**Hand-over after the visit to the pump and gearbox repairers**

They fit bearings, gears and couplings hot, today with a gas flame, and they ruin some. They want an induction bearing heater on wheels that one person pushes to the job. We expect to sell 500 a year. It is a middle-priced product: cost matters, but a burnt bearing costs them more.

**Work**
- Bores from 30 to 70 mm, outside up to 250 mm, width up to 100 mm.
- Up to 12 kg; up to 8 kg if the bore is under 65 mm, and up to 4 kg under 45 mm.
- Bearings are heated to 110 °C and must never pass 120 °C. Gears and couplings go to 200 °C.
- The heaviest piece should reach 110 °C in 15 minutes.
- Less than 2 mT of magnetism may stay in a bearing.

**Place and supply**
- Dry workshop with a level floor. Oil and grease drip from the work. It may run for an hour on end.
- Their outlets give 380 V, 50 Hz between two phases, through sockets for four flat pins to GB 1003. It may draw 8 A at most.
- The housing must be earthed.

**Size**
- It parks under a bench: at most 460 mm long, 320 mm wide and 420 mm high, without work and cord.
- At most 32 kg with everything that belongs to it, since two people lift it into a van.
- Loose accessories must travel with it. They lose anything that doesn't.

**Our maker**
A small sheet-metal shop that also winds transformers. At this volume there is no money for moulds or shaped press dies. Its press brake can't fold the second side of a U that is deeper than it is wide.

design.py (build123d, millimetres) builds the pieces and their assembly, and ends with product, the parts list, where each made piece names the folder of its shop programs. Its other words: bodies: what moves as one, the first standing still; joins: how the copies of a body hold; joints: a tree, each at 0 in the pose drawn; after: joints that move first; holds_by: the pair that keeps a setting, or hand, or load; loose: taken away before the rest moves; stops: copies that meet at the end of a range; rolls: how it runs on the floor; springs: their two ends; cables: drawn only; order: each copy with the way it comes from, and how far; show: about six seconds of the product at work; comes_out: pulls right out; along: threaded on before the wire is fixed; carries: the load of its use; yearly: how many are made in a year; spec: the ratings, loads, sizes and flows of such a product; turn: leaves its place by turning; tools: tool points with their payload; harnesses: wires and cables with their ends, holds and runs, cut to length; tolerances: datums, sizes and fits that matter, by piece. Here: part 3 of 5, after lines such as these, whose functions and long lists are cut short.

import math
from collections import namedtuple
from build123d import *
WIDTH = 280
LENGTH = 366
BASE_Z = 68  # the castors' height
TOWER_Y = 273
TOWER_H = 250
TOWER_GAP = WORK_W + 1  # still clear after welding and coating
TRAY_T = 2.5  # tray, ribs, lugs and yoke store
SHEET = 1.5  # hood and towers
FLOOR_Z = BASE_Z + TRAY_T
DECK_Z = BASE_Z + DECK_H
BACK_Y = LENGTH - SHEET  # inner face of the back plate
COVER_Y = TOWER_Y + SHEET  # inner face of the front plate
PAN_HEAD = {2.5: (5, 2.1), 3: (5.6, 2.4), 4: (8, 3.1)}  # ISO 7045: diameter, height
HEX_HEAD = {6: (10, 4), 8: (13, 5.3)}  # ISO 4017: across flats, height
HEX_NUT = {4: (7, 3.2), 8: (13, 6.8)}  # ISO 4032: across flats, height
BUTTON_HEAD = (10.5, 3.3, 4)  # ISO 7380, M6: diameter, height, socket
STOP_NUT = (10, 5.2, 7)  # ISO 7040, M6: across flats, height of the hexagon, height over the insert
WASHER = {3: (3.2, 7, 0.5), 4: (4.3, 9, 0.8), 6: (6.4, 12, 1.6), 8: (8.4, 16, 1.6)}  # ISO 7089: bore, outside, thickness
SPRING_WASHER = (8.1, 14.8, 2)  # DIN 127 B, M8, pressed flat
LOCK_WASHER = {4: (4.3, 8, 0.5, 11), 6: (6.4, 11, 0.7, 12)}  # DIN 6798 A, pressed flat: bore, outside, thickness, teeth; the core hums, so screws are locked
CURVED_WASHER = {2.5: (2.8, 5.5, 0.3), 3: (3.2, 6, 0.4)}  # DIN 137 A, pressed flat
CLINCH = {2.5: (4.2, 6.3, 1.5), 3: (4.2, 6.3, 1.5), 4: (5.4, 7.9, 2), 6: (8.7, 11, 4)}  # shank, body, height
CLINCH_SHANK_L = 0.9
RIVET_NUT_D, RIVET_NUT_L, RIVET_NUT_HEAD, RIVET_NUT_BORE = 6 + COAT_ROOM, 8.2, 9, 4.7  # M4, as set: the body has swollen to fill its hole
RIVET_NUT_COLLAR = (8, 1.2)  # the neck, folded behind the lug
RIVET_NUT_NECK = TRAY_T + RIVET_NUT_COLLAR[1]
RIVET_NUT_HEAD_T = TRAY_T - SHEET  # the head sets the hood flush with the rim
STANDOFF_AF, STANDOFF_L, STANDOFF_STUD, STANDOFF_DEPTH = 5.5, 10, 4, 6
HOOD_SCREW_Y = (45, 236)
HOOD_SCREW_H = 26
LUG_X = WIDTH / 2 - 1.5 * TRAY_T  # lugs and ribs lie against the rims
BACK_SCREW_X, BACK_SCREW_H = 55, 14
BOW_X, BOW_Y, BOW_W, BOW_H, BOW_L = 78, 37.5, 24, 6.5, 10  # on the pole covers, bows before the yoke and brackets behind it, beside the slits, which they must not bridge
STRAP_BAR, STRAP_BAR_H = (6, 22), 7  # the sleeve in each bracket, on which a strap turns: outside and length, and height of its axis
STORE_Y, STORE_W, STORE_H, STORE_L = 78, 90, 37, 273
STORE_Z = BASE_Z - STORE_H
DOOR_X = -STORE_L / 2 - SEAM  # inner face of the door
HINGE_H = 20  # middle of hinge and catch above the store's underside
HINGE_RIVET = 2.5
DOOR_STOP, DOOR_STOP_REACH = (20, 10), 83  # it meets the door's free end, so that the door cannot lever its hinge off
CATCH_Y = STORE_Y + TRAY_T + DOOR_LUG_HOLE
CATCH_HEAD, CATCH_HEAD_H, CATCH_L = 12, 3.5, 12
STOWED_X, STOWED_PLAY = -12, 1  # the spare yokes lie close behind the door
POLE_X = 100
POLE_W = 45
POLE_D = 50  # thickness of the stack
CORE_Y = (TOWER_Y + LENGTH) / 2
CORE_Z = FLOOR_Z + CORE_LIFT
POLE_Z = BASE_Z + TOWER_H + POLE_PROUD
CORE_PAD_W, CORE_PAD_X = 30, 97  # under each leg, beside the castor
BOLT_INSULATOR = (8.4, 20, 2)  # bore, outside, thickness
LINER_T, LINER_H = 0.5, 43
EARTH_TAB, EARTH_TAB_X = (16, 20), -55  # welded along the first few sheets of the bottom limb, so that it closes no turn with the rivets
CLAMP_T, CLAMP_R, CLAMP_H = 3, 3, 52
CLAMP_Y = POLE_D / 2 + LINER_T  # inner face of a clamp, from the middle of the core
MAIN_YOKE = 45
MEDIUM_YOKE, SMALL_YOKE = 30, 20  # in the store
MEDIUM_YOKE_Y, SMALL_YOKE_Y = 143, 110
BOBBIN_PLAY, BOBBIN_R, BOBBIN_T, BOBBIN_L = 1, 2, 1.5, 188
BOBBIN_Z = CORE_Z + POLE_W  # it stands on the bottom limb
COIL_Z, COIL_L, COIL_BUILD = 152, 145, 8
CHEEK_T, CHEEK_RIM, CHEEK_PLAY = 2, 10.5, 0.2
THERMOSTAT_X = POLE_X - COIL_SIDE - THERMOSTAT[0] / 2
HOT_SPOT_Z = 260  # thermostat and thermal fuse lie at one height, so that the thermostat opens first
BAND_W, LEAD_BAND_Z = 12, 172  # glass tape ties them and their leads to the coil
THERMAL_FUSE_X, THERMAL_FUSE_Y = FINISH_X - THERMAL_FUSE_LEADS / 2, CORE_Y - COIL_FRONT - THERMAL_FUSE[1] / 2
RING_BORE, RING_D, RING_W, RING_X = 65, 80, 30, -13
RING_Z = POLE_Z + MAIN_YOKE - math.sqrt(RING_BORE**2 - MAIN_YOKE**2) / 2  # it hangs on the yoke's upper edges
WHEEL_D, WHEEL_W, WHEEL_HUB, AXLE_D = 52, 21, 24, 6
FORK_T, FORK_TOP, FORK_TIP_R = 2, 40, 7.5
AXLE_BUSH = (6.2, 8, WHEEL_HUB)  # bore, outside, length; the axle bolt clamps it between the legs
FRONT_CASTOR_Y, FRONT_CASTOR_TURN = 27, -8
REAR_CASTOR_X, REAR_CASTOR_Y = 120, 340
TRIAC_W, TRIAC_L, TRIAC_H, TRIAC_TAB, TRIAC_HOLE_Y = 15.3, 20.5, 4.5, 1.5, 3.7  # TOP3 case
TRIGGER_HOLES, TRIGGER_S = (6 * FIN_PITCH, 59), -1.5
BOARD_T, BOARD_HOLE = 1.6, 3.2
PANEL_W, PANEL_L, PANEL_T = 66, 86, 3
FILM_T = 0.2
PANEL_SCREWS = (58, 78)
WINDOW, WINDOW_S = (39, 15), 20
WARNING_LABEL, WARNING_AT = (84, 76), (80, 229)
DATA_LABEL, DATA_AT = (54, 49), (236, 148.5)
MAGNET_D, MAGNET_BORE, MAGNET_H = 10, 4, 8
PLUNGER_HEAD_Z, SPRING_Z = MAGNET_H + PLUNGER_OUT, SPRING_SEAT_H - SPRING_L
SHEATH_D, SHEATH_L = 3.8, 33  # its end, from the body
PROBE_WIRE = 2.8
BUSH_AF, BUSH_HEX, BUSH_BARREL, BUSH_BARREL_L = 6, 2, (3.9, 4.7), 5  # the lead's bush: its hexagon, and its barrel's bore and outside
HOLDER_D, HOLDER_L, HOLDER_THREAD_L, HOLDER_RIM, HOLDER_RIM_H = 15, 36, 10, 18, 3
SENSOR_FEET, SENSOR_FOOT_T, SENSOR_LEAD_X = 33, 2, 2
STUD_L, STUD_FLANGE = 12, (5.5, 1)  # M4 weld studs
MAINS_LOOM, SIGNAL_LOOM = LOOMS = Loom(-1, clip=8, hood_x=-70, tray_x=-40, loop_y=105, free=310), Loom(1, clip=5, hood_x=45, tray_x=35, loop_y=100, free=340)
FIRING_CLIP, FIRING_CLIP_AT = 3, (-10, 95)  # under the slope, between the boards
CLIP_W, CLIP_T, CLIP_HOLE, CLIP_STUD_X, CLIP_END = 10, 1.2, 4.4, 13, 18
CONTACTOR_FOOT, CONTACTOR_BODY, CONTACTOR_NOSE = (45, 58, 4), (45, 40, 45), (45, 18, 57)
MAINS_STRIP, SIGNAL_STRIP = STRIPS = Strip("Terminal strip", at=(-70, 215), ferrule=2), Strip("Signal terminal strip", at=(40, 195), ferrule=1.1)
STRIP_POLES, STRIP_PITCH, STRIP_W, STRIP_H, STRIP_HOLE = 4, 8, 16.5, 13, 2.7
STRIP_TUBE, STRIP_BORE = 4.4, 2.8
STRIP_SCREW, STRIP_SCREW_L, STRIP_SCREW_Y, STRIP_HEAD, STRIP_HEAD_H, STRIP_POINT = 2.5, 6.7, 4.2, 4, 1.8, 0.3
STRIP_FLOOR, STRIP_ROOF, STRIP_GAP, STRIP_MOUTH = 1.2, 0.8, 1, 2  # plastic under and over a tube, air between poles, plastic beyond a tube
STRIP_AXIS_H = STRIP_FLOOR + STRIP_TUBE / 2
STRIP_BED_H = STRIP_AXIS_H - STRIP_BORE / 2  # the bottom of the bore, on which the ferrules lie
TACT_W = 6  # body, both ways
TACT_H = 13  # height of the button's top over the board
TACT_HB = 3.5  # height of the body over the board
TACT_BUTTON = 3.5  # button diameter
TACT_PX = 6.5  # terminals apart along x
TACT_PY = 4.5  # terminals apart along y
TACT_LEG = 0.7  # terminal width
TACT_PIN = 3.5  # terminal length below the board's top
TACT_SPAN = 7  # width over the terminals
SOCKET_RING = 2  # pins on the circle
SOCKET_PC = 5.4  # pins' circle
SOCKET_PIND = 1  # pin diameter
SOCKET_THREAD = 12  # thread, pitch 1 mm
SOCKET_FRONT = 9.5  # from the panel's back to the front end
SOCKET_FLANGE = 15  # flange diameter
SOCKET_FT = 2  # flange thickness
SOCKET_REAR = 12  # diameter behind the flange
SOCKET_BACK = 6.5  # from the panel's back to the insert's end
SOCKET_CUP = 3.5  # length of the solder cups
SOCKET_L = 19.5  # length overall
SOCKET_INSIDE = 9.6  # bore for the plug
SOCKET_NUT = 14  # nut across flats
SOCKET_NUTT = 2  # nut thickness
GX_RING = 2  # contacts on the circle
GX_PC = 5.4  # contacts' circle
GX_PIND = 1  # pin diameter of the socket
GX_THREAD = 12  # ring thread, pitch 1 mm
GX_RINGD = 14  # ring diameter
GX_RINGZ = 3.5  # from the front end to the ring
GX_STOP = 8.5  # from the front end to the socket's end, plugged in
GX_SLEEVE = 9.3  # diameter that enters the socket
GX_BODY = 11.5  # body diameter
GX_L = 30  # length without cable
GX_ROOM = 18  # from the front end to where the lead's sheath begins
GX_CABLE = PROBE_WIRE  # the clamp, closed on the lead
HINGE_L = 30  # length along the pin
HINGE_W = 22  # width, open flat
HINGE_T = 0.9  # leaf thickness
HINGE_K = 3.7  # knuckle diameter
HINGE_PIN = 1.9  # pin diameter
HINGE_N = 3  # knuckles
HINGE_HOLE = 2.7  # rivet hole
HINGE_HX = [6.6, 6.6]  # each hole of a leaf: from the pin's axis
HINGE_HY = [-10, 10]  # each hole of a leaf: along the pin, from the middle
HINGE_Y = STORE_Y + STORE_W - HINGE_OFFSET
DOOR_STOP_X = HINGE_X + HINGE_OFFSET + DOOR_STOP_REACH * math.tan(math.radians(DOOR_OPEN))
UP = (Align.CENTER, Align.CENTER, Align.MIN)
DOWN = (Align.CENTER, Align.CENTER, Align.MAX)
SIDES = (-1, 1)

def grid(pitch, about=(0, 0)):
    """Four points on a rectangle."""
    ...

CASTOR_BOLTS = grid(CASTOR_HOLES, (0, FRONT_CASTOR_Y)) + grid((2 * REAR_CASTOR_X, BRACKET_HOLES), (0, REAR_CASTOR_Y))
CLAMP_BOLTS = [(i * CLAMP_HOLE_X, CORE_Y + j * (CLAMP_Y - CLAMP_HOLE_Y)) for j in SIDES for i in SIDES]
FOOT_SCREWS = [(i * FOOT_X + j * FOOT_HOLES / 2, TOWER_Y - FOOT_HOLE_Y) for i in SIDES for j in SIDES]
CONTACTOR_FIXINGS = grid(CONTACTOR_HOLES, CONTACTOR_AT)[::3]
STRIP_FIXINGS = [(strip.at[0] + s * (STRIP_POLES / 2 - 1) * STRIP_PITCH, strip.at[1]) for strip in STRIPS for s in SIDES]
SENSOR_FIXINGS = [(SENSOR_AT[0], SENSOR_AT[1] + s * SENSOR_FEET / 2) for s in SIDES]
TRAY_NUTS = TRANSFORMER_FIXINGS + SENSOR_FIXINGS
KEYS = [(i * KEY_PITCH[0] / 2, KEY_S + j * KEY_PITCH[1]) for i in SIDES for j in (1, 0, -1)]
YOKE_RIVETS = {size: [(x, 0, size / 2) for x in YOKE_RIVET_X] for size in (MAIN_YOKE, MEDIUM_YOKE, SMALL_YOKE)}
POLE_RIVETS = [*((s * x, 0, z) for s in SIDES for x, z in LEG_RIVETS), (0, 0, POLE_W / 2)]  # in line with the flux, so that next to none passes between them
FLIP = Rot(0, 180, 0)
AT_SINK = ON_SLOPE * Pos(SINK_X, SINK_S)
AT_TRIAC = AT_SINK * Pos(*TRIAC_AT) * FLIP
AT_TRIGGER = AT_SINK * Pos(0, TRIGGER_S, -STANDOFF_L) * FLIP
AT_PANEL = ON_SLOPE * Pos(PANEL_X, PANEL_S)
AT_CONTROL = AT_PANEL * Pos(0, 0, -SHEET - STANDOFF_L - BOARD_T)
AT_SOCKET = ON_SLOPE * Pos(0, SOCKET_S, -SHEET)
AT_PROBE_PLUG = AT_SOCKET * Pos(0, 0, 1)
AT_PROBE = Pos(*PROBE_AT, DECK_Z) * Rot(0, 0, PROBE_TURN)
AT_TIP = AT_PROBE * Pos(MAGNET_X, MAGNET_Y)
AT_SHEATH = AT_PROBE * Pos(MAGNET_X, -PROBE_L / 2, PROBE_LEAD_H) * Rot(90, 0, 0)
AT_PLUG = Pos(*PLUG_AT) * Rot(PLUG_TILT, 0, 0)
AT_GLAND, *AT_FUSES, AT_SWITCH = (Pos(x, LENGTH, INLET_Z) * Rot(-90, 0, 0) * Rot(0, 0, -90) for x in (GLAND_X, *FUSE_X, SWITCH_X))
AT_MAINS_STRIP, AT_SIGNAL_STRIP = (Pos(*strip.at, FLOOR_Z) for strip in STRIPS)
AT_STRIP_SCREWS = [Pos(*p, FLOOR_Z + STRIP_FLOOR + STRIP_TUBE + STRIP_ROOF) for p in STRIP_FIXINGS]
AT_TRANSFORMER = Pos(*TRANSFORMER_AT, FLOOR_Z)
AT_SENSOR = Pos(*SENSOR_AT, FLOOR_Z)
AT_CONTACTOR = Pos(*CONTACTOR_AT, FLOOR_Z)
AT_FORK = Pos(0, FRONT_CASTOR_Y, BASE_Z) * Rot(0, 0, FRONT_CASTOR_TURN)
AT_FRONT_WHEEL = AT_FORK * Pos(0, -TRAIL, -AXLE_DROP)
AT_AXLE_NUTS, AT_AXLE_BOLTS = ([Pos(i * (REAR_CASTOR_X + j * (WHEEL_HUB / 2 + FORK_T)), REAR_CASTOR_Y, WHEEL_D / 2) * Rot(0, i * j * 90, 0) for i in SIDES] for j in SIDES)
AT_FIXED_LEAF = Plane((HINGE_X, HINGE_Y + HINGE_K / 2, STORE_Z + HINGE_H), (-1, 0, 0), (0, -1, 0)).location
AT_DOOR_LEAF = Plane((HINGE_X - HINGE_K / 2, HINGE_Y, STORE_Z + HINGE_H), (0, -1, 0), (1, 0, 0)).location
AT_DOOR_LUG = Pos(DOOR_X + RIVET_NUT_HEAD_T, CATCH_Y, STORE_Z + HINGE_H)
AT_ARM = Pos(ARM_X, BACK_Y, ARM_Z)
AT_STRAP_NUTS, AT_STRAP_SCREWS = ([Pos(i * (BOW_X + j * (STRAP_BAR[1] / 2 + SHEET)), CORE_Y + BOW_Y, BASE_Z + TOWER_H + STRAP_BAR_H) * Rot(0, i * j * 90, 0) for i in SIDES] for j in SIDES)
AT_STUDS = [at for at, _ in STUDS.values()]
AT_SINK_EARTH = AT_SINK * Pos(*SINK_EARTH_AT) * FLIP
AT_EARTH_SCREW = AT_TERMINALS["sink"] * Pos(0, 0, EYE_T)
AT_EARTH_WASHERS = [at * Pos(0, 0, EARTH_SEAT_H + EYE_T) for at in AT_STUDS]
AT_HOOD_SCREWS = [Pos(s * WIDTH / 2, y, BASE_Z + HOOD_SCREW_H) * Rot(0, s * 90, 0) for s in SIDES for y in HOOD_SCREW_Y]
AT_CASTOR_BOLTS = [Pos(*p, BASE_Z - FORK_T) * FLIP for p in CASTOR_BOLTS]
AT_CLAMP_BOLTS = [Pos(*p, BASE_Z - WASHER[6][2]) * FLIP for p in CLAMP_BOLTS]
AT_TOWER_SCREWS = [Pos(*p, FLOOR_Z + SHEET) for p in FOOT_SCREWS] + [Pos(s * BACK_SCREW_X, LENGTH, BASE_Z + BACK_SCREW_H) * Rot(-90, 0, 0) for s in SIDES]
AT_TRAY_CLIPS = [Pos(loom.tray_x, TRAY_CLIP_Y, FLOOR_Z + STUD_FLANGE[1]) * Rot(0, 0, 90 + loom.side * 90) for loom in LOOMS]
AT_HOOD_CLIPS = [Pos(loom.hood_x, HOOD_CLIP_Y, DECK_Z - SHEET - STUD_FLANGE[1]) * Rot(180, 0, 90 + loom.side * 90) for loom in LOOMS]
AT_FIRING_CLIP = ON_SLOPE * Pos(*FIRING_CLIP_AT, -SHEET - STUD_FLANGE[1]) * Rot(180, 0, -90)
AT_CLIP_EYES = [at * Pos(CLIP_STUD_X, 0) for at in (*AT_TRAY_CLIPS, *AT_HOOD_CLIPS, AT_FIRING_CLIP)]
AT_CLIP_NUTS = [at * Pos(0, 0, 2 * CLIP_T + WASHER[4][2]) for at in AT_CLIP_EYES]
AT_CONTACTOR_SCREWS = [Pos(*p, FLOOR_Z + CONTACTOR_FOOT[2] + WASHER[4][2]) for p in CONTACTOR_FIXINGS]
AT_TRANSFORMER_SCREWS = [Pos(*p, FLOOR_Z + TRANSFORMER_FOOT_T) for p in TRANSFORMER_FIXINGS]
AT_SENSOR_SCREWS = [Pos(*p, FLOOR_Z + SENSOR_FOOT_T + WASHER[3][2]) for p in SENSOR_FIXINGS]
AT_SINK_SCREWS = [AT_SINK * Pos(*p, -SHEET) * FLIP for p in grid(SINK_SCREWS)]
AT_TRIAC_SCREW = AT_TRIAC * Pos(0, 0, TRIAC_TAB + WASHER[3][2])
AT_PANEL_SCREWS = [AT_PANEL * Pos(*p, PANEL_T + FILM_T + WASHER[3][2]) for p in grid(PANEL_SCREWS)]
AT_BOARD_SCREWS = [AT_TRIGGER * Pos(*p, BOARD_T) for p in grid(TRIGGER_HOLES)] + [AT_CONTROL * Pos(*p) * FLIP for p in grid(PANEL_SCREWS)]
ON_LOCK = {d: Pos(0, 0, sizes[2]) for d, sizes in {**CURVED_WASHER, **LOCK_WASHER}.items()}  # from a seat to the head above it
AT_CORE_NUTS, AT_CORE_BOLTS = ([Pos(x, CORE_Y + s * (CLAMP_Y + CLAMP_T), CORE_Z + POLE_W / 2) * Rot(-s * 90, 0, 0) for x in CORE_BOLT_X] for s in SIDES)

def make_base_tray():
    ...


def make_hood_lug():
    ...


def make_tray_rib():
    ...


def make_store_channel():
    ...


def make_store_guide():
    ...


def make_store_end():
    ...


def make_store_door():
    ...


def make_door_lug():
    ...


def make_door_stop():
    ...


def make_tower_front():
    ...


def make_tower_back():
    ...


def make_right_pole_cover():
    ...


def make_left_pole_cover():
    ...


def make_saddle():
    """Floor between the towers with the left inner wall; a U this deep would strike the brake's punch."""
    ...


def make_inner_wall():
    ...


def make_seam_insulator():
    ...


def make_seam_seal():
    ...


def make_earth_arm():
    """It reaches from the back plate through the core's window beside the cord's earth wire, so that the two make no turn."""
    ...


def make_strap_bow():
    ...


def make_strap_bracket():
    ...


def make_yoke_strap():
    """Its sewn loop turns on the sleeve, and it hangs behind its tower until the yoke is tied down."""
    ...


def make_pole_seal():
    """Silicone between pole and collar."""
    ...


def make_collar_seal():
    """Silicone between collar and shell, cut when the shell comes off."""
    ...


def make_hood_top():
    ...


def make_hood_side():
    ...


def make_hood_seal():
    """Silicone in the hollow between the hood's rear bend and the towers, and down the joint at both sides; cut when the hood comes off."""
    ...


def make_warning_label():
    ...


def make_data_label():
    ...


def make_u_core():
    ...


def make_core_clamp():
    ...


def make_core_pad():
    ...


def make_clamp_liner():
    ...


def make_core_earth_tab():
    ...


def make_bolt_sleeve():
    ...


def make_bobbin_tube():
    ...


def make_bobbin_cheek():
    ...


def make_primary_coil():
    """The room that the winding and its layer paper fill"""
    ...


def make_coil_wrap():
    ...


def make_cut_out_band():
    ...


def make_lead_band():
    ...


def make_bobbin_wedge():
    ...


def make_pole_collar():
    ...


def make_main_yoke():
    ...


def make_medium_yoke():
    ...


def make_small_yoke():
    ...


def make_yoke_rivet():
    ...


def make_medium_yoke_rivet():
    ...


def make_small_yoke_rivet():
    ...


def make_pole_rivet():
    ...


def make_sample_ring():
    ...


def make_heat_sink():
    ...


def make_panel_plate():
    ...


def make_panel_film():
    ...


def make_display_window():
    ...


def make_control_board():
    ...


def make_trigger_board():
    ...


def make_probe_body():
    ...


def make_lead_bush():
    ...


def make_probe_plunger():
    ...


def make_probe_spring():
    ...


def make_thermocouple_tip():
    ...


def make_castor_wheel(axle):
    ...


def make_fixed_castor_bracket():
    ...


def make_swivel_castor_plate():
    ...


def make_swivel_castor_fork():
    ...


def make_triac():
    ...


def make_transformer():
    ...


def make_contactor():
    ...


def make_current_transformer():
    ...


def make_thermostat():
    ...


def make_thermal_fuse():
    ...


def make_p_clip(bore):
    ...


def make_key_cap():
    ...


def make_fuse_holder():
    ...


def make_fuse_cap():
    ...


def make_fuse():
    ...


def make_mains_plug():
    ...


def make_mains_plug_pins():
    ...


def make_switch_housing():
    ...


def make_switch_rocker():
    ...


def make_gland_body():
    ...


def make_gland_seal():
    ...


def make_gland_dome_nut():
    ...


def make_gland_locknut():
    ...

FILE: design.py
def make_strip_housing():
    top = STRIP_FLOOR + STRIP_TUBE
    with BuildPart() as housing:
        Box(STRIP_POLES * STRIP_PITCH - 3 * STRIP_GAP, STRIP_HOLE + 2 * STRIP_FLOOR, 2 * STRIP_FLOOR, align=UP)  # the web that joins the poles
        with GridLocations(STRIP_PITCH, 0, STRIP_POLES, 1):
            Box(STRIP_PITCH - STRIP_GAP, STRIP_W, top + STRIP_ROOF, align=UP)
        with GridLocations(STRIP_PITCH, 2 * STRIP_SCREW_Y, STRIP_POLES, 2):
            Cylinder(STRIP_HEAD / 2 + 1, STRIP_H, align=UP)
            with Locations((0, 0, STRIP_H)):  # room for the head to come down
                CounterBoreHole(STRIP_SCREW / 2 + 0.5, STRIP_HEAD / 2 + 0.25, STRIP_H - top, STRIP_H - STRIP_AXIS_H)
        with GridLocations(STRIP_PITCH, 0, STRIP_POLES - 1, 1):  # for the fixing screws, whose heads sit between the towers
            Hole(STRIP_HOLE / 2)
        with GridLocations(STRIP_PITCH, 0, STRIP_POLES, 1):
            with Locations(Pos(0, 0, STRIP_AXIS_H) * Rot(90, 0, 0)):
                Hole(STRIP_TUBE / 2 + 0.03)
    return housing.part


def make_strip_tubes():
    with BuildPart() as tubes:
        with Locations((0, 0, STRIP_AXIS_H)):
            with GridLocations(STRIP_PITCH, 0, STRIP_POLES, 1):
                Cylinder(STRIP_TUBE / 2, STRIP_W - 2 * STRIP_MOUTH, rotation=(90, 0, 0))
                Cylinder(STRIP_BORE / 2, STRIP_W, rotation=(90, 0, 0), mode=Mode.SUBTRACT)
            with GridLocations(STRIP_PITCH, 2 * STRIP_SCREW_Y, STRIP_POLES, 2):
                Cylinder(STRIP_SCREW / 2, STRIP_H, align=UP, mode=Mode.SUBTRACT)  # tapped
    return tubes.part


def screw_tip(strip):
    """Height of a screw's tip, tightened onto the ferrule."""
    return STRIP_BED_H + strip.ferrule


def make_strip_screws(strip):
    with BuildPart() as screws:
        with Locations((0, 0, screw_tip(strip) + STRIP_SCREW_L)):
            with GridLocations(STRIP_PITCH, 2 * STRIP_SCREW_Y, STRIP_POLES, 2):
                Cylinder(STRIP_SCREW / 2, STRIP_SCREW_L, align=DOWN)
                Cylinder(STRIP_HEAD / 2, STRIP_HEAD_H, align=DOWN)
                Box(STRIP_HEAD + 1, 0.8, 1.8, mode=Mode.SUBTRACT)
        chamfer(screws.edges().group_by(Axis.Z)[0], STRIP_POINT)
    return screws.part


def make_tact_body():
    side, pin = TACT_W / 2, TACT_PX / 2
    leg = [(side - 0.3, 1), (side - 0.3, 1.3), (pin + 0.15, 1.3), (pin + 0.15, 0), (TACT_SPAN / 2, -1), (pin + 0.15, -2), (pin + 0.1, -TACT_PIN),
           (pin - 0.1, -TACT_PIN), (pin - 0.15, -2), (TACT_SPAN / 2 - 0.3, -1), (pin - 0.15, 0), (pin - 0.15, 1)]  # kinked, so that it holds in the board until it is soldered
    with BuildPart() as body:
        with Locations((0, 0, (TACT_HB - 0.4) / 2)):
            Box(TACT_W, TACT_W, TACT_HB - 0.4)
        with Locations((0, 0, TACT_HB - 0.2)):
            Box(TACT_W - 0.3, TACT_W - 0.3, 0.4)  # the steel cover
        with Locations(*[(s * 0.38 * TACT_W, t * 0.38 * TACT_W, TACT_HB + 0.1) for s in SIDES for t in SIDES]):
            Cylinder(0.07 * TACT_W, 0.2)  # the pegs that rivet it on
        with Locations((0, 0, TACT_HB)):
            Cylinder(TACT_BUTTON / 2 + 0.1, 2.6, mode=Mode.SUBTRACT)
        for y in (-TACT_PY / 2, TACT_PY / 2):
            with BuildSketch(Plane.XZ.offset(y)):
                with BuildLine():
                    Polyline(*leg, close=True)
                make_face()
                mirror(about=Plane.YZ)
            extrude(amount=TACT_LEG / 2, both=True)
    return body.part


def make_tact_button():
    with BuildPart() as button:
        with Locations((0, 0, TACT_HB - 0.8)):
            Cylinder(TACT_BUTTON / 2, TACT_H - TACT_HB + 0.8, align=UP)
        chamfer(button.faces().sort_by(Axis.Z)[-1].edges(), 0.15)
    return button.part


def make_socket_shell():
    with BuildPart() as shell:
        with BuildSketch(Plane.XY.offset(-SOCKET_BACK)):
            Circle(SOCKET_REAR / 2)
        extrude(amount=SOCKET_BACK)
        with BuildSketch(Plane.XY.offset(-SOCKET_FT)):
            Circle(SOCKET_FLANGE / 2)
        extrude(amount=SOCKET_FT)
        with BuildSketch():
            Circle(SOCKET_THREAD / 2)
        extrude(amount=SOCKET_FRONT)
        chamfer(shell.faces().sort_by(Axis.Z)[-1].edges(), 0.4)
        Cylinder(SOCKET_INSIDE / 2, 3 * SOCKET_L, mode=Mode.SUBTRACT)
        with Locations((0, SOCKET_INSIDE / 2, 0)):  # the slot for the plug's key
            Box(2.2, 1.2, SOCKET_FRONT + 1, align=UP, mode=Mode.SUBTRACT)
    return shell.part

def make_socket_insert():
    with BuildPart() as insert:
        with Locations((0, 0, -SOCKET_BACK)):
            Cylinder(SOCKET_INSIDE / 2, SOCKET_BACK + 1, align=UP)
        with PolarLocations(SOCKET_PC / 2, SOCKET_RING, start_angle=90 + 180 / SOCKET_RING):
            Cylinder(SOCKET_PIND / 2, 3 * SOCKET_L, mode=Mode.SUBTRACT)
    return insert.part


def make_socket_pins():
    with BuildPart() as pins:
        with BuildSketch(Plane.XY.offset(-SOCKET_BACK - SOCKET_CUP)):
            with PolarLocations(SOCKET_PC / 2, SOCKET_RING, start_angle=90 + 180 / SOCKET_RING):
                Circle(SOCKET_PIND / 2)
        extrude(amount=SOCKET_L - 2)
        chamfer(pins.faces().group_by(Axis.Z)[-1].edges(), 0.2 * SOCKET_PIND)
        with BuildSketch(Plane.XY.offset(-SOCKET_BACK - SOCKET_CUP)):  # hollow ends for the solder
            with PolarLocations(SOCKET_PC / 2, SOCKET_RING, start_angle=90 + 180 / SOCKET_RING):
                Circle(0.32 * SOCKET_PIND)
        extrude(amount=SOCKET_CUP - 0.5, mode=Mode.SUBTRACT)
    return pins.part


def make_socket_nut():
    with BuildPart() as nut:
        with BuildSketch(Plane.XY.offset(SHEET)):
            RegularPolygon(SOCKET_NUT / 2, 6, major_radius=False)
            Circle(SOCKET_THREAD / 2 + 0.04, mode=Mode.SUBTRACT)
        extrude(amount=SOCKET_NUTT)
    return nut.part


def make_gx_body():
    back = GX_STOP + 3.7
    with BuildPart() as body:
        Cylinder(GX_SLEEVE / 2, back, align=UP)
        with Locations((0, 0, GX_STOP + 0.2)):  # keeps the ring on
            Cylinder(GX_SLEEVE / 2 + 0.7, 1.3, align=UP)
        with Locations((0, GX_SLEEVE / 2 - 0.2, 0)):  # the key
            Box(1.8, 0.9, GX_STOP, align=UP)
        with BuildSketch(Plane.XZ):
            Polygon((0, back), (GX_BODY / 2, back), (GX_BODY / 2, GX_L - 11), (GX_CABLE / 2 + 2, GX_L - 8), (GX_CABLE / 2 + 2, GX_L), (0, GX_L), align=None)
        revolve(axis=Axis.Z)
        with Locations((0, 0, GX_L - 3.5)):  # the cable clamp: two ears, drawn together by two screws
            Box(GX_BODY, 5, 5)
            Box(GX_BODY + 1, 1.2, 8, mode=Mode.SUBTRACT)
        with Locations(*[Location((s * (GX_BODY / 2 - 1.6), -2.5, GX_L - 3.5), (90, 0, 0)) for s in SIDES]):
            Cylinder(1.5, 1.2, align=UP)
        with Locations(*[(s * (GX_BODY / 2 - 1.6), -3.7, GX_L - 3.5) for s in SIDES]):
            Box(3, 1.2, 0.6, mode=Mode.SUBTRACT)
        Cylinder(GX_CABLE / 2, 3 * GX_L, mode=Mode.SUBTRACT)
        Cylinder(GX_SLEEVE / 2 - 0.7, GX_ROOM, align=UP, mode=Mode.SUBTRACT)
    return body.part


def make_gx_ring():
    with BuildPart() as ring:
        with BuildSketch(Plane.XY.offset(GX_RINGZ)):
            Circle(GX_RINGD / 2)
            with PolarLocations(GX_RINGD / 2, 30):  # the grip
                Rectangle(0.7, 0.8, mode=Mode.SUBTRACT)
        extrude(amount=GX_STOP + 3.6 - GX_RINGZ)
        Cylinder(GX_THREAD / 2 + 0.04, GX_STOP + 1.6, align=UP, mode=Mode.SUBTRACT)
        Cylinder(GX_SLEEVE / 2 + 0.1, 3 * GX_L, mode=Mode.SUBTRACT)
    return ring.part


def make_gx_insert():
    with BuildPart() as insert:
        with BuildSketch(Plane.XY.offset(0.4)):
            Circle(GX_SLEEVE / 2 - 0.73)
            with PolarLocations(GX_PC / 2, GX_RING, start_angle=90 + 180 / GX_RING):
                Circle(GX_PIND / 2 + 0.38, mode=Mode.SUBTRACT)
        extrude(amount=GX_STOP + 2)
    return insert.part


def make_gx_contacts():
    with BuildPart() as contacts:
        for size, mode, depth in ((GX_PIND / 2 + 0.35, Mode.ADD, GX_STOP + 2), (GX_PIND / 2 + 0.03, Mode.SUBTRACT, GX_STOP)):
            with BuildSketch(Plane.XY.offset(0.6)):
                with PolarLocations(GX_PC / 2, GX_RING, start_angle=90 + 180 / GX_RING):
                    Circle(size)
            extrude(amount=depth, mode=mode)
    return contacts.part


def hinge_leaf(side, knuckles):
    pitch = HINGE_L / HINGE_N
    leaf_w = HINGE_W / 2 - HINGE_K / 2 - 0.2
    with BuildPart() as leaf:
        with Locations((side * (HINGE_W - leaf_w) / 2, 0, HINGE_T / 2)):
            Box(leaf_w, HINGE_L, HINGE_T)
        fillet(leaf.edges().filter_by(Axis.Z).group_by(Axis.X)[-1 if side > 0 else 0], HINGE_T / 2)
        for k in knuckles:
            y = -HINGE_L / 2 + (k + 0.5) * pitch
            wide = pitch - 0.15 * (0 < k < HINGE_N - 1)  # play between the knuckles
            with Locations((side * (HINGE_K / 4 + 0.1), y, HINGE_T / 2)):
                Box(HINGE_K / 2 + 0.2, wide, HINGE_T)
            with Locations(Location((0, y, HINGE_K / 2), (90, 0, 0))):
                Cylinder(HINGE_K / 2, wide)
        with Locations(*[(side * x, y, HINGE_T) for x, y in zip(HINGE_HX, HINGE_HY)]):
            Hole(HINGE_HOLE / 2)
    return leaf.part


def make_hinge_fixed_leaf():
    with BuildPart() as leaf:
        add(hinge_leaf(-1, range(0, HINGE_N, 2)))
        with Locations(Location((0, -HINGE_L / 2, HINGE_K / 2), (90, 0, 0)), Location((0, HINGE_L / 2, HINGE_K / 2), (90, 0, 0))):
            Cylinder(HINGE_PIN / 2 + 0.12, 0.8, mode=Mode.SUBTRACT)
        with Locations(Location((0, 0, HINGE_K / 2), (90, 0, 0))):
            Cylinder(HINGE_PIN / 2, HINGE_L)  # the pin, pressed tight in this leaf
    return leaf.part


def make_hinge_moving_leaf():
    with BuildPart() as leaf:
        add(hinge_leaf(1, range(1, HINGE_N, 2)))
        with Locations(Location((0, 0, HINGE_K / 2), (90, 0, 0))):
            Cylinder(HINGE_PIN / 2 + 0.03, HINGE_L, mode=Mode.SUBTRACT)
    return leaf.part


# ---- Fasteners


def make_pan_screw(d, length):
    head, high = PAN_HEAD[d]
    with BuildPart() as screw:
        Cylinder(head / 2, high, align=UP)
        fillet(screw.edges().sort_by(Axis.Z)[-1], 0.55 * high)
        Cylinder(d / 2, length, align=DOWN)
        chamfer(screw.edges().sort_by(Axis.Z)[0], 0.12 * d)
        with BuildSketch(Plane.XZ, Plane.YZ):  # cross recess
            Polygon((-0.55 * d, high), (-0.15 * d, 0.3 * high), (0.15 * d, 0.3 * high), (0.55 * d, high), align=None)
        extrude(amount=0.11 * d, both=True, mode=Mode.SUBTRACT)
    return screw.part


def hexagon(flats, high):
    """A hexagon prism with chamfered corners."""
    with BuildPart() as prism:
        Cylinder(0.58 * flats, high, align=UP)
        chamfer(prism.edges().filter_by(GeomType.CIRCLE), 0.06 * flats)
        with BuildSketch():
            RegularPolygon(flats / 2, 6, major_radius=False)
        extrude(amount=high, mode=Mode.INTERSECT)
    return prism.part


def make_hex_bolt(d, length):
    with BuildPart() as bolt:
        add(hexagon(*HEX_HEAD[d]))
        Cylinder(d / 2, length, align=DOWN)
        chamfer(bolt.edges().sort_by(Axis.Z)[0], 0.6)
    return bolt.part


def make_button_screw(d, length):
    head, high, socket = BUTTON_HEAD
    with BuildPart() as screw:
        with BuildSketch(Plane.XZ):
            with BuildLine():
                Polyline((head / 2, 0.15 * high), (head / 2, 0), (d / 2, 0), (d / 2, -length), (0, -length), (0, high), (0.6 * socket, high))
                RadiusArc((0.6 * socket, high), (head / 2, 0.15 * high), d)
            make_face()
        revolve(axis=Axis.Z)
        chamfer(screw.edges().sort_by(Axis.Z)[0], 0.6)
        with BuildSketch(Plane.XY.offset(high)):
            RegularPolygon(socket / 2, 6, major_radius=False)
        extrude(amount=-socket / 2, mode=Mode.SUBTRACT)
    return screw.part


def make_stop_nut(d):
    flats, high, overall = STOP_NUT
    with BuildPart() as nut:
        add(hexagon(flats, high))
        Cylinder(0.47 * flats, overall, align=UP)
        fillet(nut.edges().sort_by(Axis.Z)[-1], 0.7)
        Hole(d / 2)
    return nut.part


def make_clinch_stud(d, length):
    """Its head is pressed flush into the sheet."""
    with BuildPart() as stud:
        Cylinder(d / 2, length, align=UP)
        chamfer(stud.edges().sort_by(Axis.Z)[-1], 0.12 * d)
    return stud.part


def make_nut(d, flats, high):
    with BuildPart() as nut:
        add(hexagon(flats, high))
        Hole(d / 2)
    return nut.part


def make_washer(bore, outside, thick):
    with BuildPart() as washer:
        Cylinder(outside / 2, thick, align=UP)
        Hole(bore / 2)
    return washer.part


def make_spring_washer(bore, outside, thick):
    with BuildPart() as washer:
        add(make_washer(bore, outside, thick))
        with Locations(Pos(outside / 2, 0, thick / 2) * Rot(30, 0, 0)):  # the slanting split
            Box(outside / 2, thick / 4, 4 * thick, mode=Mode.SUBTRACT)
    return washer.part


def make_lock_washer(bore, outside, thick, teeth):
    with BuildPart() as washer:
        add(make_washer(bore, outside, thick))
        with PolarLocations(outside / 2, teeth):
            Box((outside - bore) / 2, thick, thick, align=UP, mode=Mode.SUBTRACT)
    return washer.part


def make_clinch_nut(d):
    shank, body, high = CLINCH[d]
    with BuildPart() as nut:
        Cylinder(body / 2, high, align=UP)
        Cylinder(shank / 2, CLINCH_SHANK_L, align=DOWN)
        Hole(d / 2)
    return nut.part


def make_rivet_nut():
    with BuildPart() as nut:
        Cylinder(RIVET_NUT_HEAD / 2, RIVET_NUT_HEAD_T, align=UP)
        Cylinder(RIVET_NUT_D / 2, RIVET_NUT_L, align=DOWN)
        with Locations((0, 0, -TRAY_T)):
            Cylinder(RIVET_NUT_COLLAR[0] / 2, RIVET_NUT_COLLAR[1], align=DOWN)
        CounterBoreHole(4 / 2, RIVET_NUT_BORE / 2, RIVET_NUT_NECK)
    return nut.part


def make_male_standoff():
    with BuildPart() as standoff:
        add(hexagon(STANDOFF_AF, STANDOFF_L))
        Cylinder(3 / 2, STANDOFF_STUD, align=DOWN)
        with Locations((0, 0, STANDOFF_L)):
            Hole(3 / 2, STANDOFF_DEPTH)
    return standoff.part


def make_rivet(d, grip):
    rim, high = 0.875 * d, 0.6 * d
    dome = (rim**2 + high**2) / (2 * high)
    with BuildPart() as rivet:
        with BuildSketch(Plane.XZ):
            with BuildLine():
                RadiusArc((0, high), (rim, 0), dome)
                Polyline((rim, 0), (d / 2, 0), (d / 2, -grip), (rim, -grip))
                RadiusArc((rim, -grip), (0, -grip - high), dome)
                Line((0, -grip - high), (0, high))
            make_face()
        revolve(axis=Axis.Z)
    return rivet.part


def make_set_screw(d, length):
    with BuildPart() as screw:
        Cylinder(d / 2, length, align=DOWN)
        chamfer(screw.edges().sort_by(Axis.Z)[0], 0.12 * d)
        with BuildSketch():
            RegularPolygon(d / 4, 6, major_radius=False)
        extrude(amount=-0.4 * d, mode=Mode.SUBTRACT)
    return screw.part


def make_door_screw():
    with BuildPart() as screw:
        with BuildSketch():
            Circle(CATCH_HEAD / 2)
            with PolarLocations(CATCH_HEAD / 2, 24):  # knurl
                RegularPolygon(0.4, 4, mode=Mode.SUBTRACT)
        extrude(amount=CATCH_HEAD_H)
        Cylinder(4 / 2, CATCH_L, align=DOWN)
        chamfer(screw.edges().sort_by(Axis.Z)[0], 0.5)
    return screw.part


def make_weld_stud():
    with BuildPart() as stud:
        Cylinder(STUD_FLANGE[0] / 2, STUD_FLANGE[1], align=UP)
        Cylinder(4 / 2, STUD_L, align=UP)
        chamfer(stud.edges().sort_by(Axis.Z)[-1], 0.5)
    return stud.part


if __name__ == "__main__":
    m3x6, m3x8, m3x10 = (make_pan_screw(3, length) for length in (6, 8, 10))
    strip_housing, strip_tubes, strip_screw = make_strip_housing(), make_strip_tubes(), make_pan_screw(2.5, 12)
    m4x6, m4x8, m4x10, m4x12 = (make_pan_screw(4, length) for length in (6, 8, 10, 12))
    lock3, lock4, lock6 = make_washer(*CURVED_WASHER[3]), make_lock_washer(*LOCK_WASHER[4]), make_lock_washer(*LOCK_WASHER[6])
    m6x10, m8x75, nut4, nut8 = make_hex_bolt(6, 10), make_hex_bolt(8, 75), make_nut(4, *HEX_NUT[4]), make_nut(8, *HEX_NUT[8])
    washer3, washer4, washer8, insulator = make_washer(*WASHER[3]), make_washer(*WASHER[4]), make_washer(*WASHER[8]), make_washer(*BOLT_INSULATOR)
    clinch3, clinch4, clinch6, rivet_nut = make_clinch_nut(3), make_clinch_nut(4), make_clinch_nut(6), make_rivet_nut()
    standoff, male_standoff, set_screw = make_nut(3, STANDOFF_AF, STANDOFF_L), make_male_standoff(), make_set_screw(3, 3)
    hinge_rivet, stud = make_rivet(HINGE_RIVET, HINGE_T + TRAY_T), make_weld_stud()
    hood_lug, rib, hood_side, wheel, bracket = make_hood_lug(), make_tray_rib(), make_hood_side(), make_castor_wheel(AXLE_BUSH[1]), make_fixed_castor_bracket()
    clamp, liner, sleeve, tube, cheek = make_core_clamp(), make_clamp_liner(), make_bolt_sleeve(), make_bobbin_tube(), make_bobbin_cheek()
    coil, wrap, wedge, collar, thermostat = make_primary_coil(), make_coil_wrap(), make_bobbin_wedge(), make_pole_collar(), make_thermostat()
    tact_body, tact_button, key_cap = make_tact_body(), make_tact_button(), make_key_cap()
    m6x12, washer6, spring_washer, pad = make_hex_bolt(6, 12), make_washer(*WASHER[6]), make_spring_washer(*SPRING_WASHER), make_core_pad()
    mains_clip, signal_clip = (make_p_clip(loom.clip) for loom in LOOMS)
    pole_rivet, cut_out_band, lead_band = make_pole_rivet(), make_cut_out_band(), make_lead_band()
    legs = [Pos(s * POLE_X, CORE_Y) for s in SIDES]
    handed_legs = [legs[0] * FLIP, legs[1]]
    on_washers = Pos(0, 0, BOLT_INSULATOR[2] + WASHER[8][2])
    assembly = Compound(children=[
        Pos(0, 0, BASE_Z) * make_base_tray(),  # Base tray-1
        *[Pos(s * LUG_X, HOOD_SCREW_Y[0], BASE_Z + HOOD_SCREW_H) * hood_lug for s in SIDES],  # Hood lug
        *[Pos(s * LUG_X, 0, BASE_Z) * rib for s in SIDES],  # Tray rib
        *[at * Pos(0, 0, -TRAY_T) * rivet_nut for at in AT_HOOD_SCREWS],  # Rivet nut
        *[Pos(*p, FLOOR_Z) * clinch6 for p in CASTOR_BOLTS],  # Castor nut
        *[Pos(*p, BASE_Z) * FLIP * clinch4 for p in FOOT_SCREWS],  # Tower nut
        *[Pos(s * BACK_SCREW_X, BACK_Y - TRAY_T, BASE_Z + BACK_SCREW_H) * Rot(90, 0, 0) * clinch4 for s in SIDES],  # Tower nut
        *[Pos(*p, BASE_Z) * FLIP * clinch3 for p in TRAY_NUTS],  # Tray nut
        *[Pos(*p, BASE_Z) * FLIP * make_clinch_nut(2.5) for p in STRIP_FIXINGS],  # Strip nut
        Pos(0, STORE_Y, STORE_Z) * make_store_channel(),  # Store channel-1
        Pos(STORE_L / 2, STORE_Y, STORE_Z) * make_store_end(),  # Store end-1
        AT_DOOR_LUG * make_door_lug(),  # Door lug-1
        Pos(0, 0, STORE_Z + TRAY_T) * make_store_guide(),  # Store guide-1
        Pos(DOOR_STOP_X, HINGE_Y + DOOR_STOP_REACH, BASE_Z) * make_door_stop(),  # Door stop-1
        AT_DOOR_LUG * Rot(0, -90, 0) * rivet_nut,  # Rivet nut-5
        Pos(DOOR_X, STORE_Y, STORE_Z) * make_store_door(),  # Store door-1
        AT_FIXED_LEAF * make_hinge_fixed_leaf(),  # Hinge fixed leaf-1
        AT_DOOR_LEAF * make_hinge_moving_leaf(),  # Hinge moving leaf-1
        *[at * Pos(s * x, y) * FLIP * hinge_rivet for s, at in zip(SIDES, (AT_FIXED_LEAF, AT_DOOR_LEAF)) for x, y in zip(HINGE_HX, HINGE_HY)],  # Hinge rivet
        Pos(DOOR_X - TRAY_T, CATCH_Y, STORE_Z + HINGE_H) * Rot(0, -90, 0) * make_door_screw(),  # Door screw-1
        Pos(0, FRONT_CASTOR_Y, BASE_Z) * make_swivel_castor_plate(),  # Swivel castor plate-1
        AT_FORK * make_swivel_castor_fork(),  # Swivel castor fork-1
        AT_FRONT_WHEEL * make_castor_wheel(AXLE_D),  # Swivel castor wheel-1
        *[Pos(s * REAR_CASTOR_X, REAR_CASTOR_Y, BASE_Z) * bracket for s in SIDES],  # Fixed castor bracket
        *[Pos(s * REAR_CASTOR_X, REAR_CASTOR_Y, WHEEL_D / 2) * wheel for s in SIDES],  # Fixed castor wheel
        *[at * Pos(0, 0, -FORK_T - WHEEL_HUB) * make_washer(*AXLE_BUSH) for at in AT_AXLE_BOLTS],  # Axle bush
        *[at * make_button_screw(AXLE_D, 40) for at in AT_AXLE_BOLTS],  # Axle bolt
        *[at * make_stop_nut(AXLE_D) for at in AT_AXLE_NUTS],  # Axle nut
        *[at * ON_LOCK[6] * m6x10 for at in AT_CASTOR_BOLTS],  # Castor bolt
        Pos(0, CORE_Y, CORE_Z) * make_u_core(),  # U-core-1
        *[Pos(0, CORE_Y, CORE_Z) * Pos(*p) * Rot(90, 0, 0) * pole_rivet for p in POLE_RIVETS],  # Pole rivet
        *[Pos(s * CORE_PAD_X, CORE_Y, FLOOR_Z) * pad for s in SIDES],  # Core pad
        *[Pos(0, CORE_Y + s * (POLE_D + LINER_T) / 2, CORE_Z + POLE_W / 2) * liner for s in SIDES],  # Clamp liner
        Pos(EARTH_TAB_X, CORE_Y - POLE_D / 2, BOBBIN_Z) * make_core_earth_tab(),  # Core earth tab-1
        *[Pos(0, CORE_Y, FLOOR_Z) * Rot(0, 0, a) * Pos(0, -CLAMP_Y) * clamp for a in (0, 180)],  # Core clamp
        *[Pos(*p, FLOOR_Z + CLAMP_T) * clinch6 for p in CLAMP_BOLTS],  # Clamp nut
        *[Pos(*p, BASE_Z) * FLIP * washer6 for p in CLAMP_BOLTS],  # Clamp washer
        *[at * ON_LOCK[6] * m6x12 for at in AT_CLAMP_BOLTS],  # Clamp bolt
        *[at * lock6 for at in AT_CASTOR_BOLTS + AT_CLAMP_BOLTS],  # Large lock washer
        *[at * sleeve for at in AT_CORE_BOLTS],  # Bolt sleeve
        *[at * insulator for at in AT_CORE_BOLTS + AT_CORE_NUTS],  # Insulating washer
        *[at * Pos(0, 0, BOLT_INSULATOR[2]) * washer8 for at in AT_CORE_BOLTS + AT_CORE_NUTS],  # Core washer
        *[at * on_washers * m8x75 for at in AT_CORE_BOLTS],  # Core bolt
        *[at * on_washers * spring_washer for at in AT_CORE_NUTS],  # Core lock washer
        *[at * on_washers * Pos(0, 0, SPRING_WASHER[2]) * nut8 for at in AT_CORE_NUTS],  # Core nut
        *[at * Pos(0, 0, BOBBIN_Z) * tube for at in legs],  # Bobbin tube
        *[at * Pos(0, 0, z) * cheek for at in legs for z in (COIL_Z - CHEEK_T, COIL_Z + COIL_L)],  # Bobbin cheek
        *[at * Pos(0, 0, COIL_Z) * coil for at in legs],  # Primary coil
        *[at * Pos(0, 0, COIL_Z) * wrap for at in legs],  # Coil wrap
        *[at * Pos(0, s * (POLE_D + BOBBIN_PLAY) / 2, BOBBIN_Z + BOBBIN_L) * wedge for at in legs for s in SIDES],  # Bobbin wedge
        *[at * Pos(0, 0, BOBBIN_Z + BOBBIN_L) * collar for at in legs],  # Pole collar
        *[Pos(s * THERMOSTAT_X, CORE_Y, HOT_SPOT_Z) * thermostat for s in SIDES],  # Thermostat
        *[Pos(s * THERMAL_FUSE_X, THERMAL_FUSE_Y, HOT_SPOT_Z) * make_thermal_fuse() for s in SIDES],  # Thermal fuse
        *[Pos(0, 0, HOT_SPOT_Z) * at * cut_out_band for at in handed_legs],  # Cut-out band
        *[Pos(0, 0, LEAD_BAND_Z) * at * lead_band for at in handed_legs],  # Lead band
        Pos(0, CORE_Y, POLE_Z) * make_main_yoke(),  # Main yoke-1
        *[Pos(0, CORE_Y, POLE_Z) * Pos(*p) * Rot(90, 0, 0) * make_yoke_rivet() for p in YOKE_RIVETS[MAIN_YOKE]],  # Yoke rivet
        Pos(STOWED_X, MEDIUM_YOKE_Y, STORE_Z + TRAY_T) * make_medium_yoke(),  # Medium yoke-1
        *[Pos(STOWED_X, MEDIUM_YOKE_Y, STORE_Z + TRAY_T) * Pos(*p) * Rot(90, 0, 0) * make_medium_yoke_rivet() for p in YOKE_RIVETS[MEDIUM_YOKE]],  # Medium yoke rivet
        Pos(STOWED_X, SMALL_YOKE_Y, STORE_Z + TRAY_T) * make_small_yoke(),  # Small yoke-1
        *[Pos(STOWED_X, SMALL_YOKE_Y, STORE_Z + TRAY_T) * Pos(*p) * Rot(90, 0, 0) * make_small_yoke_rivet() for p in YOKE_RIVETS[SMALL_YOKE]],  # Small yoke rivet
        Pos(RING_X, CORE_Y, RING_Z) * make_sample_ring(),  # Sample ring-1
        Pos(0, TOWER_Y, BASE_Z) * make_tower_front(),  # Tower front-1
        Pos(0, LENGTH, BASE_Z) * make_tower_back(),  # Tower back-1
        Pos(-POLE_X, CORE_Y, BASE_Z) * make_left_pole_cover(),  # Left pole cover-1
        Pos(POLE_X, CORE_Y, BASE_Z) * make_right_pole_cover(),  # Right pole cover-1
        Pos(0, COVER_Y, DECK_Z) * make_saddle(),  # Saddle-1
        Pos(TOWER_GAP / 2, COVER_Y, DECK_Z) * make_inner_wall(),  # Inner wall-1
        Pos(0, BACK_Y, DECK_Z) * make_seam_insulator(),  # Seam insulator-1
        Pos(0, BACK_Y, DECK_Z) * make_seam_seal(),  # Seam seal-1
        *[Pos(s * BOW_X, CORE_Y - BOW_Y, BASE_Z + TOWER_H) * make_strap_bow() for s in SIDES],  # Strap bow
        *[Pos(s * BOW_X, CORE_Y + BOW_Y, BASE_Z + TOWER_H) * make_strap_bracket() for s in SIDES],  # Strap bracket
        *[at * Pos(0, 0, -SHEET - STRAP_BAR[1]) * make_washer(WASHER[4][0], *STRAP_BAR) for at in AT_STRAP_SCREWS],  # Strap sleeve
        *[at * make_pan_screw(4, 30) for at in AT_STRAP_SCREWS],  # Strap screw
        *[at * ON_LOCK[4] * nut4 for at in AT_STRAP_NUTS],  # Strap nut
        *[Pos(s * BOW_X, CORE_Y, BASE_Z + TOWER_H) * make_yoke_strap() for s in SIDES],  # Yoke strap
        *[at * Pos(0, 0, BOBBIN_Z + BOBBIN_L) * make_pole_seal() for at in legs],  # Pole seal
        *[at * Pos(0, 0, BASE_Z + TOWER_H) * make_collar_seal() for at in legs],  # Collar seal
        Pos(0, TOWER_Y, BASE_Z) * make_hood_seal(),  # Hood seal-1
        AT_ARM * make_earth_arm(),  # Earth arm-1
        *[at * ON_LOCK[4] * m4x8 for at in AT_TOWER_SCREWS],  # Tower screw
        AT_GLAND * make_gland_body(),  # Cable gland body-1
        AT_GLAND * make_gland_seal(),  # Cable gland seal-1
        AT_GLAND * make_gland_dome_nut(),  # Cable gland dome nut-1
        AT_GLAND * make_gland_locknut(),  # Cable gland locknut-1
        *[at * make_fuse_holder() for at in AT_FUSES],  # Fuse holder
        *[at * Pos(0, 0, -SHEET) * FLIP * make_nut(HOLDER_D, HOLDER_RIM + 1, HOLDER_RIM_H) for at in AT_FUSES],  # Fuse holder nut
        *[at * Pos(0, 0, HOLDER_RIM_H) * make_fuse_cap() for at in AT_FUSES],  # Fuse cap
        *[at * Pos(0, 0, HOLDER_RIM_H) * make_fuse() for at in AT_FUSES],  # Fuse
        AT_SWITCH * make_switch_housing(),  # Mains switch housing-1
        AT_SWITCH * make_switch_rocker(),  # Mains switch rocker-1
        AT_PLUG * make_mains_plug(),  # Mains plug-1
        AT_PLUG * make_mains_plug_pins(),  # Mains plug pins-1
        AT_MAINS_STRIP * strip_housing,  # Terminal strip housing-1
        AT_MAINS_STRIP * strip_tubes,  # Terminal strip tubes-1
        AT_MAINS_STRIP * make_strip_screws(MAINS_STRIP),  # Terminal strip screws-1
        AT_SIGNAL_STRIP * strip_housing,  # Signal terminal strip housing-1
        AT_SIGNAL_STRIP * strip_tubes,  # Signal terminal strip tubes-1
        AT_SIGNAL_STRIP * make_strip_screws(SIGNAL_STRIP),  # Signal terminal strip screws-1
        *[at * make_washer(*CURVED_WASHER[2.5]) for at in AT_STRIP_SCREWS],  # Strip spring washer
        *[at * ON_LOCK[2.5] * strip_screw for at in AT_STRIP_SCREWS[:2]],  # Strip screw
        *[at * ON_LOCK[2.5] * strip_screw for at in AT_STRIP_SCREWS[2:]],  # Signal strip screw
        AT_TRANSFORMER * make_transformer(),  # Control transformer-1
        *[at * ON_LOCK[3] * m3x6 for at in AT_TRANSFORMER_SCREWS],  # Transformer screw
        AT_SENSOR * make_current_transformer(),  # Current transformer-1
        *[Pos(*p, FLOOR_Z + SENSOR_FOOT_T) * washer3 for p in SENSOR_FIXINGS],  # Current transformer washer

        *[at * ON_LOCK[3] * m3x8 for at in AT_SENSOR_SCREWS],  # Current transformer screw
        AT_CONTACTOR * make_contactor(),  # Contactor-1
        *[Pos(*p, BASE_Z) * FLIP * clinch4 for p in CONTACTOR_FIXINGS],  # Contactor nut
        *[Pos(*p, FLOOR_Z + CONTACTOR_FOOT[2]) * washer4 for p in CONTACTOR_FIXINGS],  # Contactor washer
        *[at * ON_LOCK[4] * m4x10 for at in AT_CONTACTOR_SCREWS],  # Contactor screw
        *[at * Pos(0, 0, -STUD_FLANGE[1]) * stud for at in AT_CLIP_EYES],  # Clip stud
        *[at * Pos(0, 0, STUD_FLANGE[1]) * washer4 for at in AT_STUDS],  # Earth washer
        *[at * mains_clip for at in (AT_TRAY_CLIPS[0], AT_HOOD_CLIPS[0])],  # Mains wire clip
        *[at * signal_clip for at in (AT_TRAY_CLIPS[1], AT_HOOD_CLIPS[1])],  # Signal wire clip
        AT_FIRING_CLIP * make_p_clip(FIRING_CLIP),  # Firing wire clip-1
        *[at * Pos(0, 0, 2 * CLIP_T) * washer4 for at in AT_CLIP_EYES],  # Clip washer
        *[at * ON_LOCK[4] * nut4 for at in AT_CLIP_NUTS],  # Clip nut
        *[at * stud for at in AT_STUDS],  # Earth stud
        *[at * ON_LOCK[4] * nut4 for at in AT_EARTH_WASHERS],  # Earth nut
        Pos(0, 0, BASE_Z) * make_hood_top(),  # Hood top-1
        *[Pos(s * (WIDTH - SHEET) / 2, 0, BASE_Z) * hood_side for s in SIDES],  # Hood side
        *[at * ON_LOCK[4] * m4x12 for at in AT_HOOD_SCREWS],  # Hood screw
        *[at * lock4 for at in [*AT_EARTH_WASHERS, *AT_TOWER_SCREWS, *AT_HOOD_SCREWS, *AT_CLIP_NUTS, AT_SINK_EARTH, AT_EARTH_SCREW, *AT_CONTACTOR_SCREWS, *AT_STRAP_NUTS]],  # Small lock washer
        Pos(*WARNING_AT, DECK_Z) * make_warning_label(),  # Warning label-1
        Pos(WIDTH / 2, *DATA_AT) * Plane.YZ.location * make_data_label(),  # Data label-1
        AT_SINK * make_heat_sink(),  # Heat sink-1
        *[at * ON_LOCK[3] * m3x6 for at in AT_SINK_SCREWS],  # Sink screw
        AT_EARTH_SCREW * ON_LOCK[4] * m4x6,  # Earth screw-1
        AT_TRIAC * make_triac(),  # Triac-1
        AT_TRIAC * Pos(0, 0, TRIAC_TAB) * washer3,  # Triac washer-1
        AT_TRIAC_SCREW * ON_LOCK[3] * m3x6,  # Triac screw-1
        *[AT_TRIGGER * Pos(*p, -STANDOFF_L) * male_standoff for p in grid(TRIGGER_HOLES)],  # Trigger standoff
        AT_TRIGGER * make_trigger_board(),  # Trigger board-1
        AT_PANEL * make_panel_plate(),  # Panel plate-1
        AT_PANEL * Pos(0, WINDOW_S) * make_display_window(),  # Display window-1
        AT_PANEL * Pos(0, 0, PANEL_T) * make_panel_film(),  # Panel film-1
        *[AT_PANEL * Pos(*p, PANEL_T + FILM_T) * washer3 for p in grid(PANEL_SCREWS)],  # Panel washer
        *[at * ON_LOCK[3] * m3x10 for at in AT_PANEL_SCREWS],  # Panel screw
        *[AT_CONTROL * Pos(*p, BOARD_T) * standoff for p in grid(PANEL_SCREWS)],  # Panel standoff
        AT_CONTROL * make_control_board(),  # Control board-1
        *[at * ON_LOCK[3] * m3x6 for at in AT_BOARD_SCREWS],  # Board screw
        *[at * lock3 for at in [*AT_BOARD_SCREWS, *AT_PANEL_SCREWS, *AT_SINK_SCREWS, AT_TRIAC_SCREW, *AT_TRANSFORMER_SCREWS, *AT_SENSOR_SCREWS]],  # Spring washer
        *[AT_CONTROL * Pos(*p, BOARD_T) * tact_body for p in KEYS],  # Tactile switch body
        *[AT_CONTROL * Pos(*p, BOARD_T) * tact_button for p in KEYS],  # Tactile switch button
        *[AT_CONTROL * Pos(*p, BOARD_T + TACT_H) * key_cap for p in KEYS],  # Key cap
        AT_SOCKET * make_socket_shell(),  # Probe socket shell-1
        AT_SOCKET * make_socket_insert(),  # Probe socket insert-1
        AT_SOCKET * make_socket_pins(),  # Probe socket pins-1
        AT_SOCKET * make_socket_nut(),  # Probe socket nut-1
        AT_PROBE_PLUG * make_gx_body(),  # Probe plug body-1
        AT_PROBE_PLUG * make_gx_ring(),  # Probe plug ring-1
        AT_PROBE_PLUG * make_gx_insert(),  # Probe plug insert-1
        AT_PROBE_PLUG * make_gx_contacts(),  # Probe plug contacts-1
        AT_PROBE * make_probe_body(),  # Probe body-1
        AT_TIP * make_washer(MAGNET_BORE, MAGNET_D, MAGNET_H),  # Probe magnet-1
        AT_TIP * make_thermocouple_tip(),  # Thermocouple tip-1
        AT_TIP * make_probe_plunger(),  # Probe plunger-1
        AT_TIP * Pos(0, 0, SPRING_Z) * make_probe_spring(),  # Probe spring-1
        *[AT_TIP * Pos(0, 0, MAGNET_H / 2) * turn * Pos(0, 0, MAGNET_D / 2 + 3) * set_screw for turn in (Rot(90, 0, 0), Rot(0, 90, 0))],  # Probe set screw
        AT_SHEATH * make_lead_bush(),  # Lead bush-1
        AT_SHEATH * Pos(0, 0, BUSH_HEX) * make_washer(PROBE_WIRE, SHEATH_D, SHEATH_L - BUSH_HEX),  # Lead sheath-1
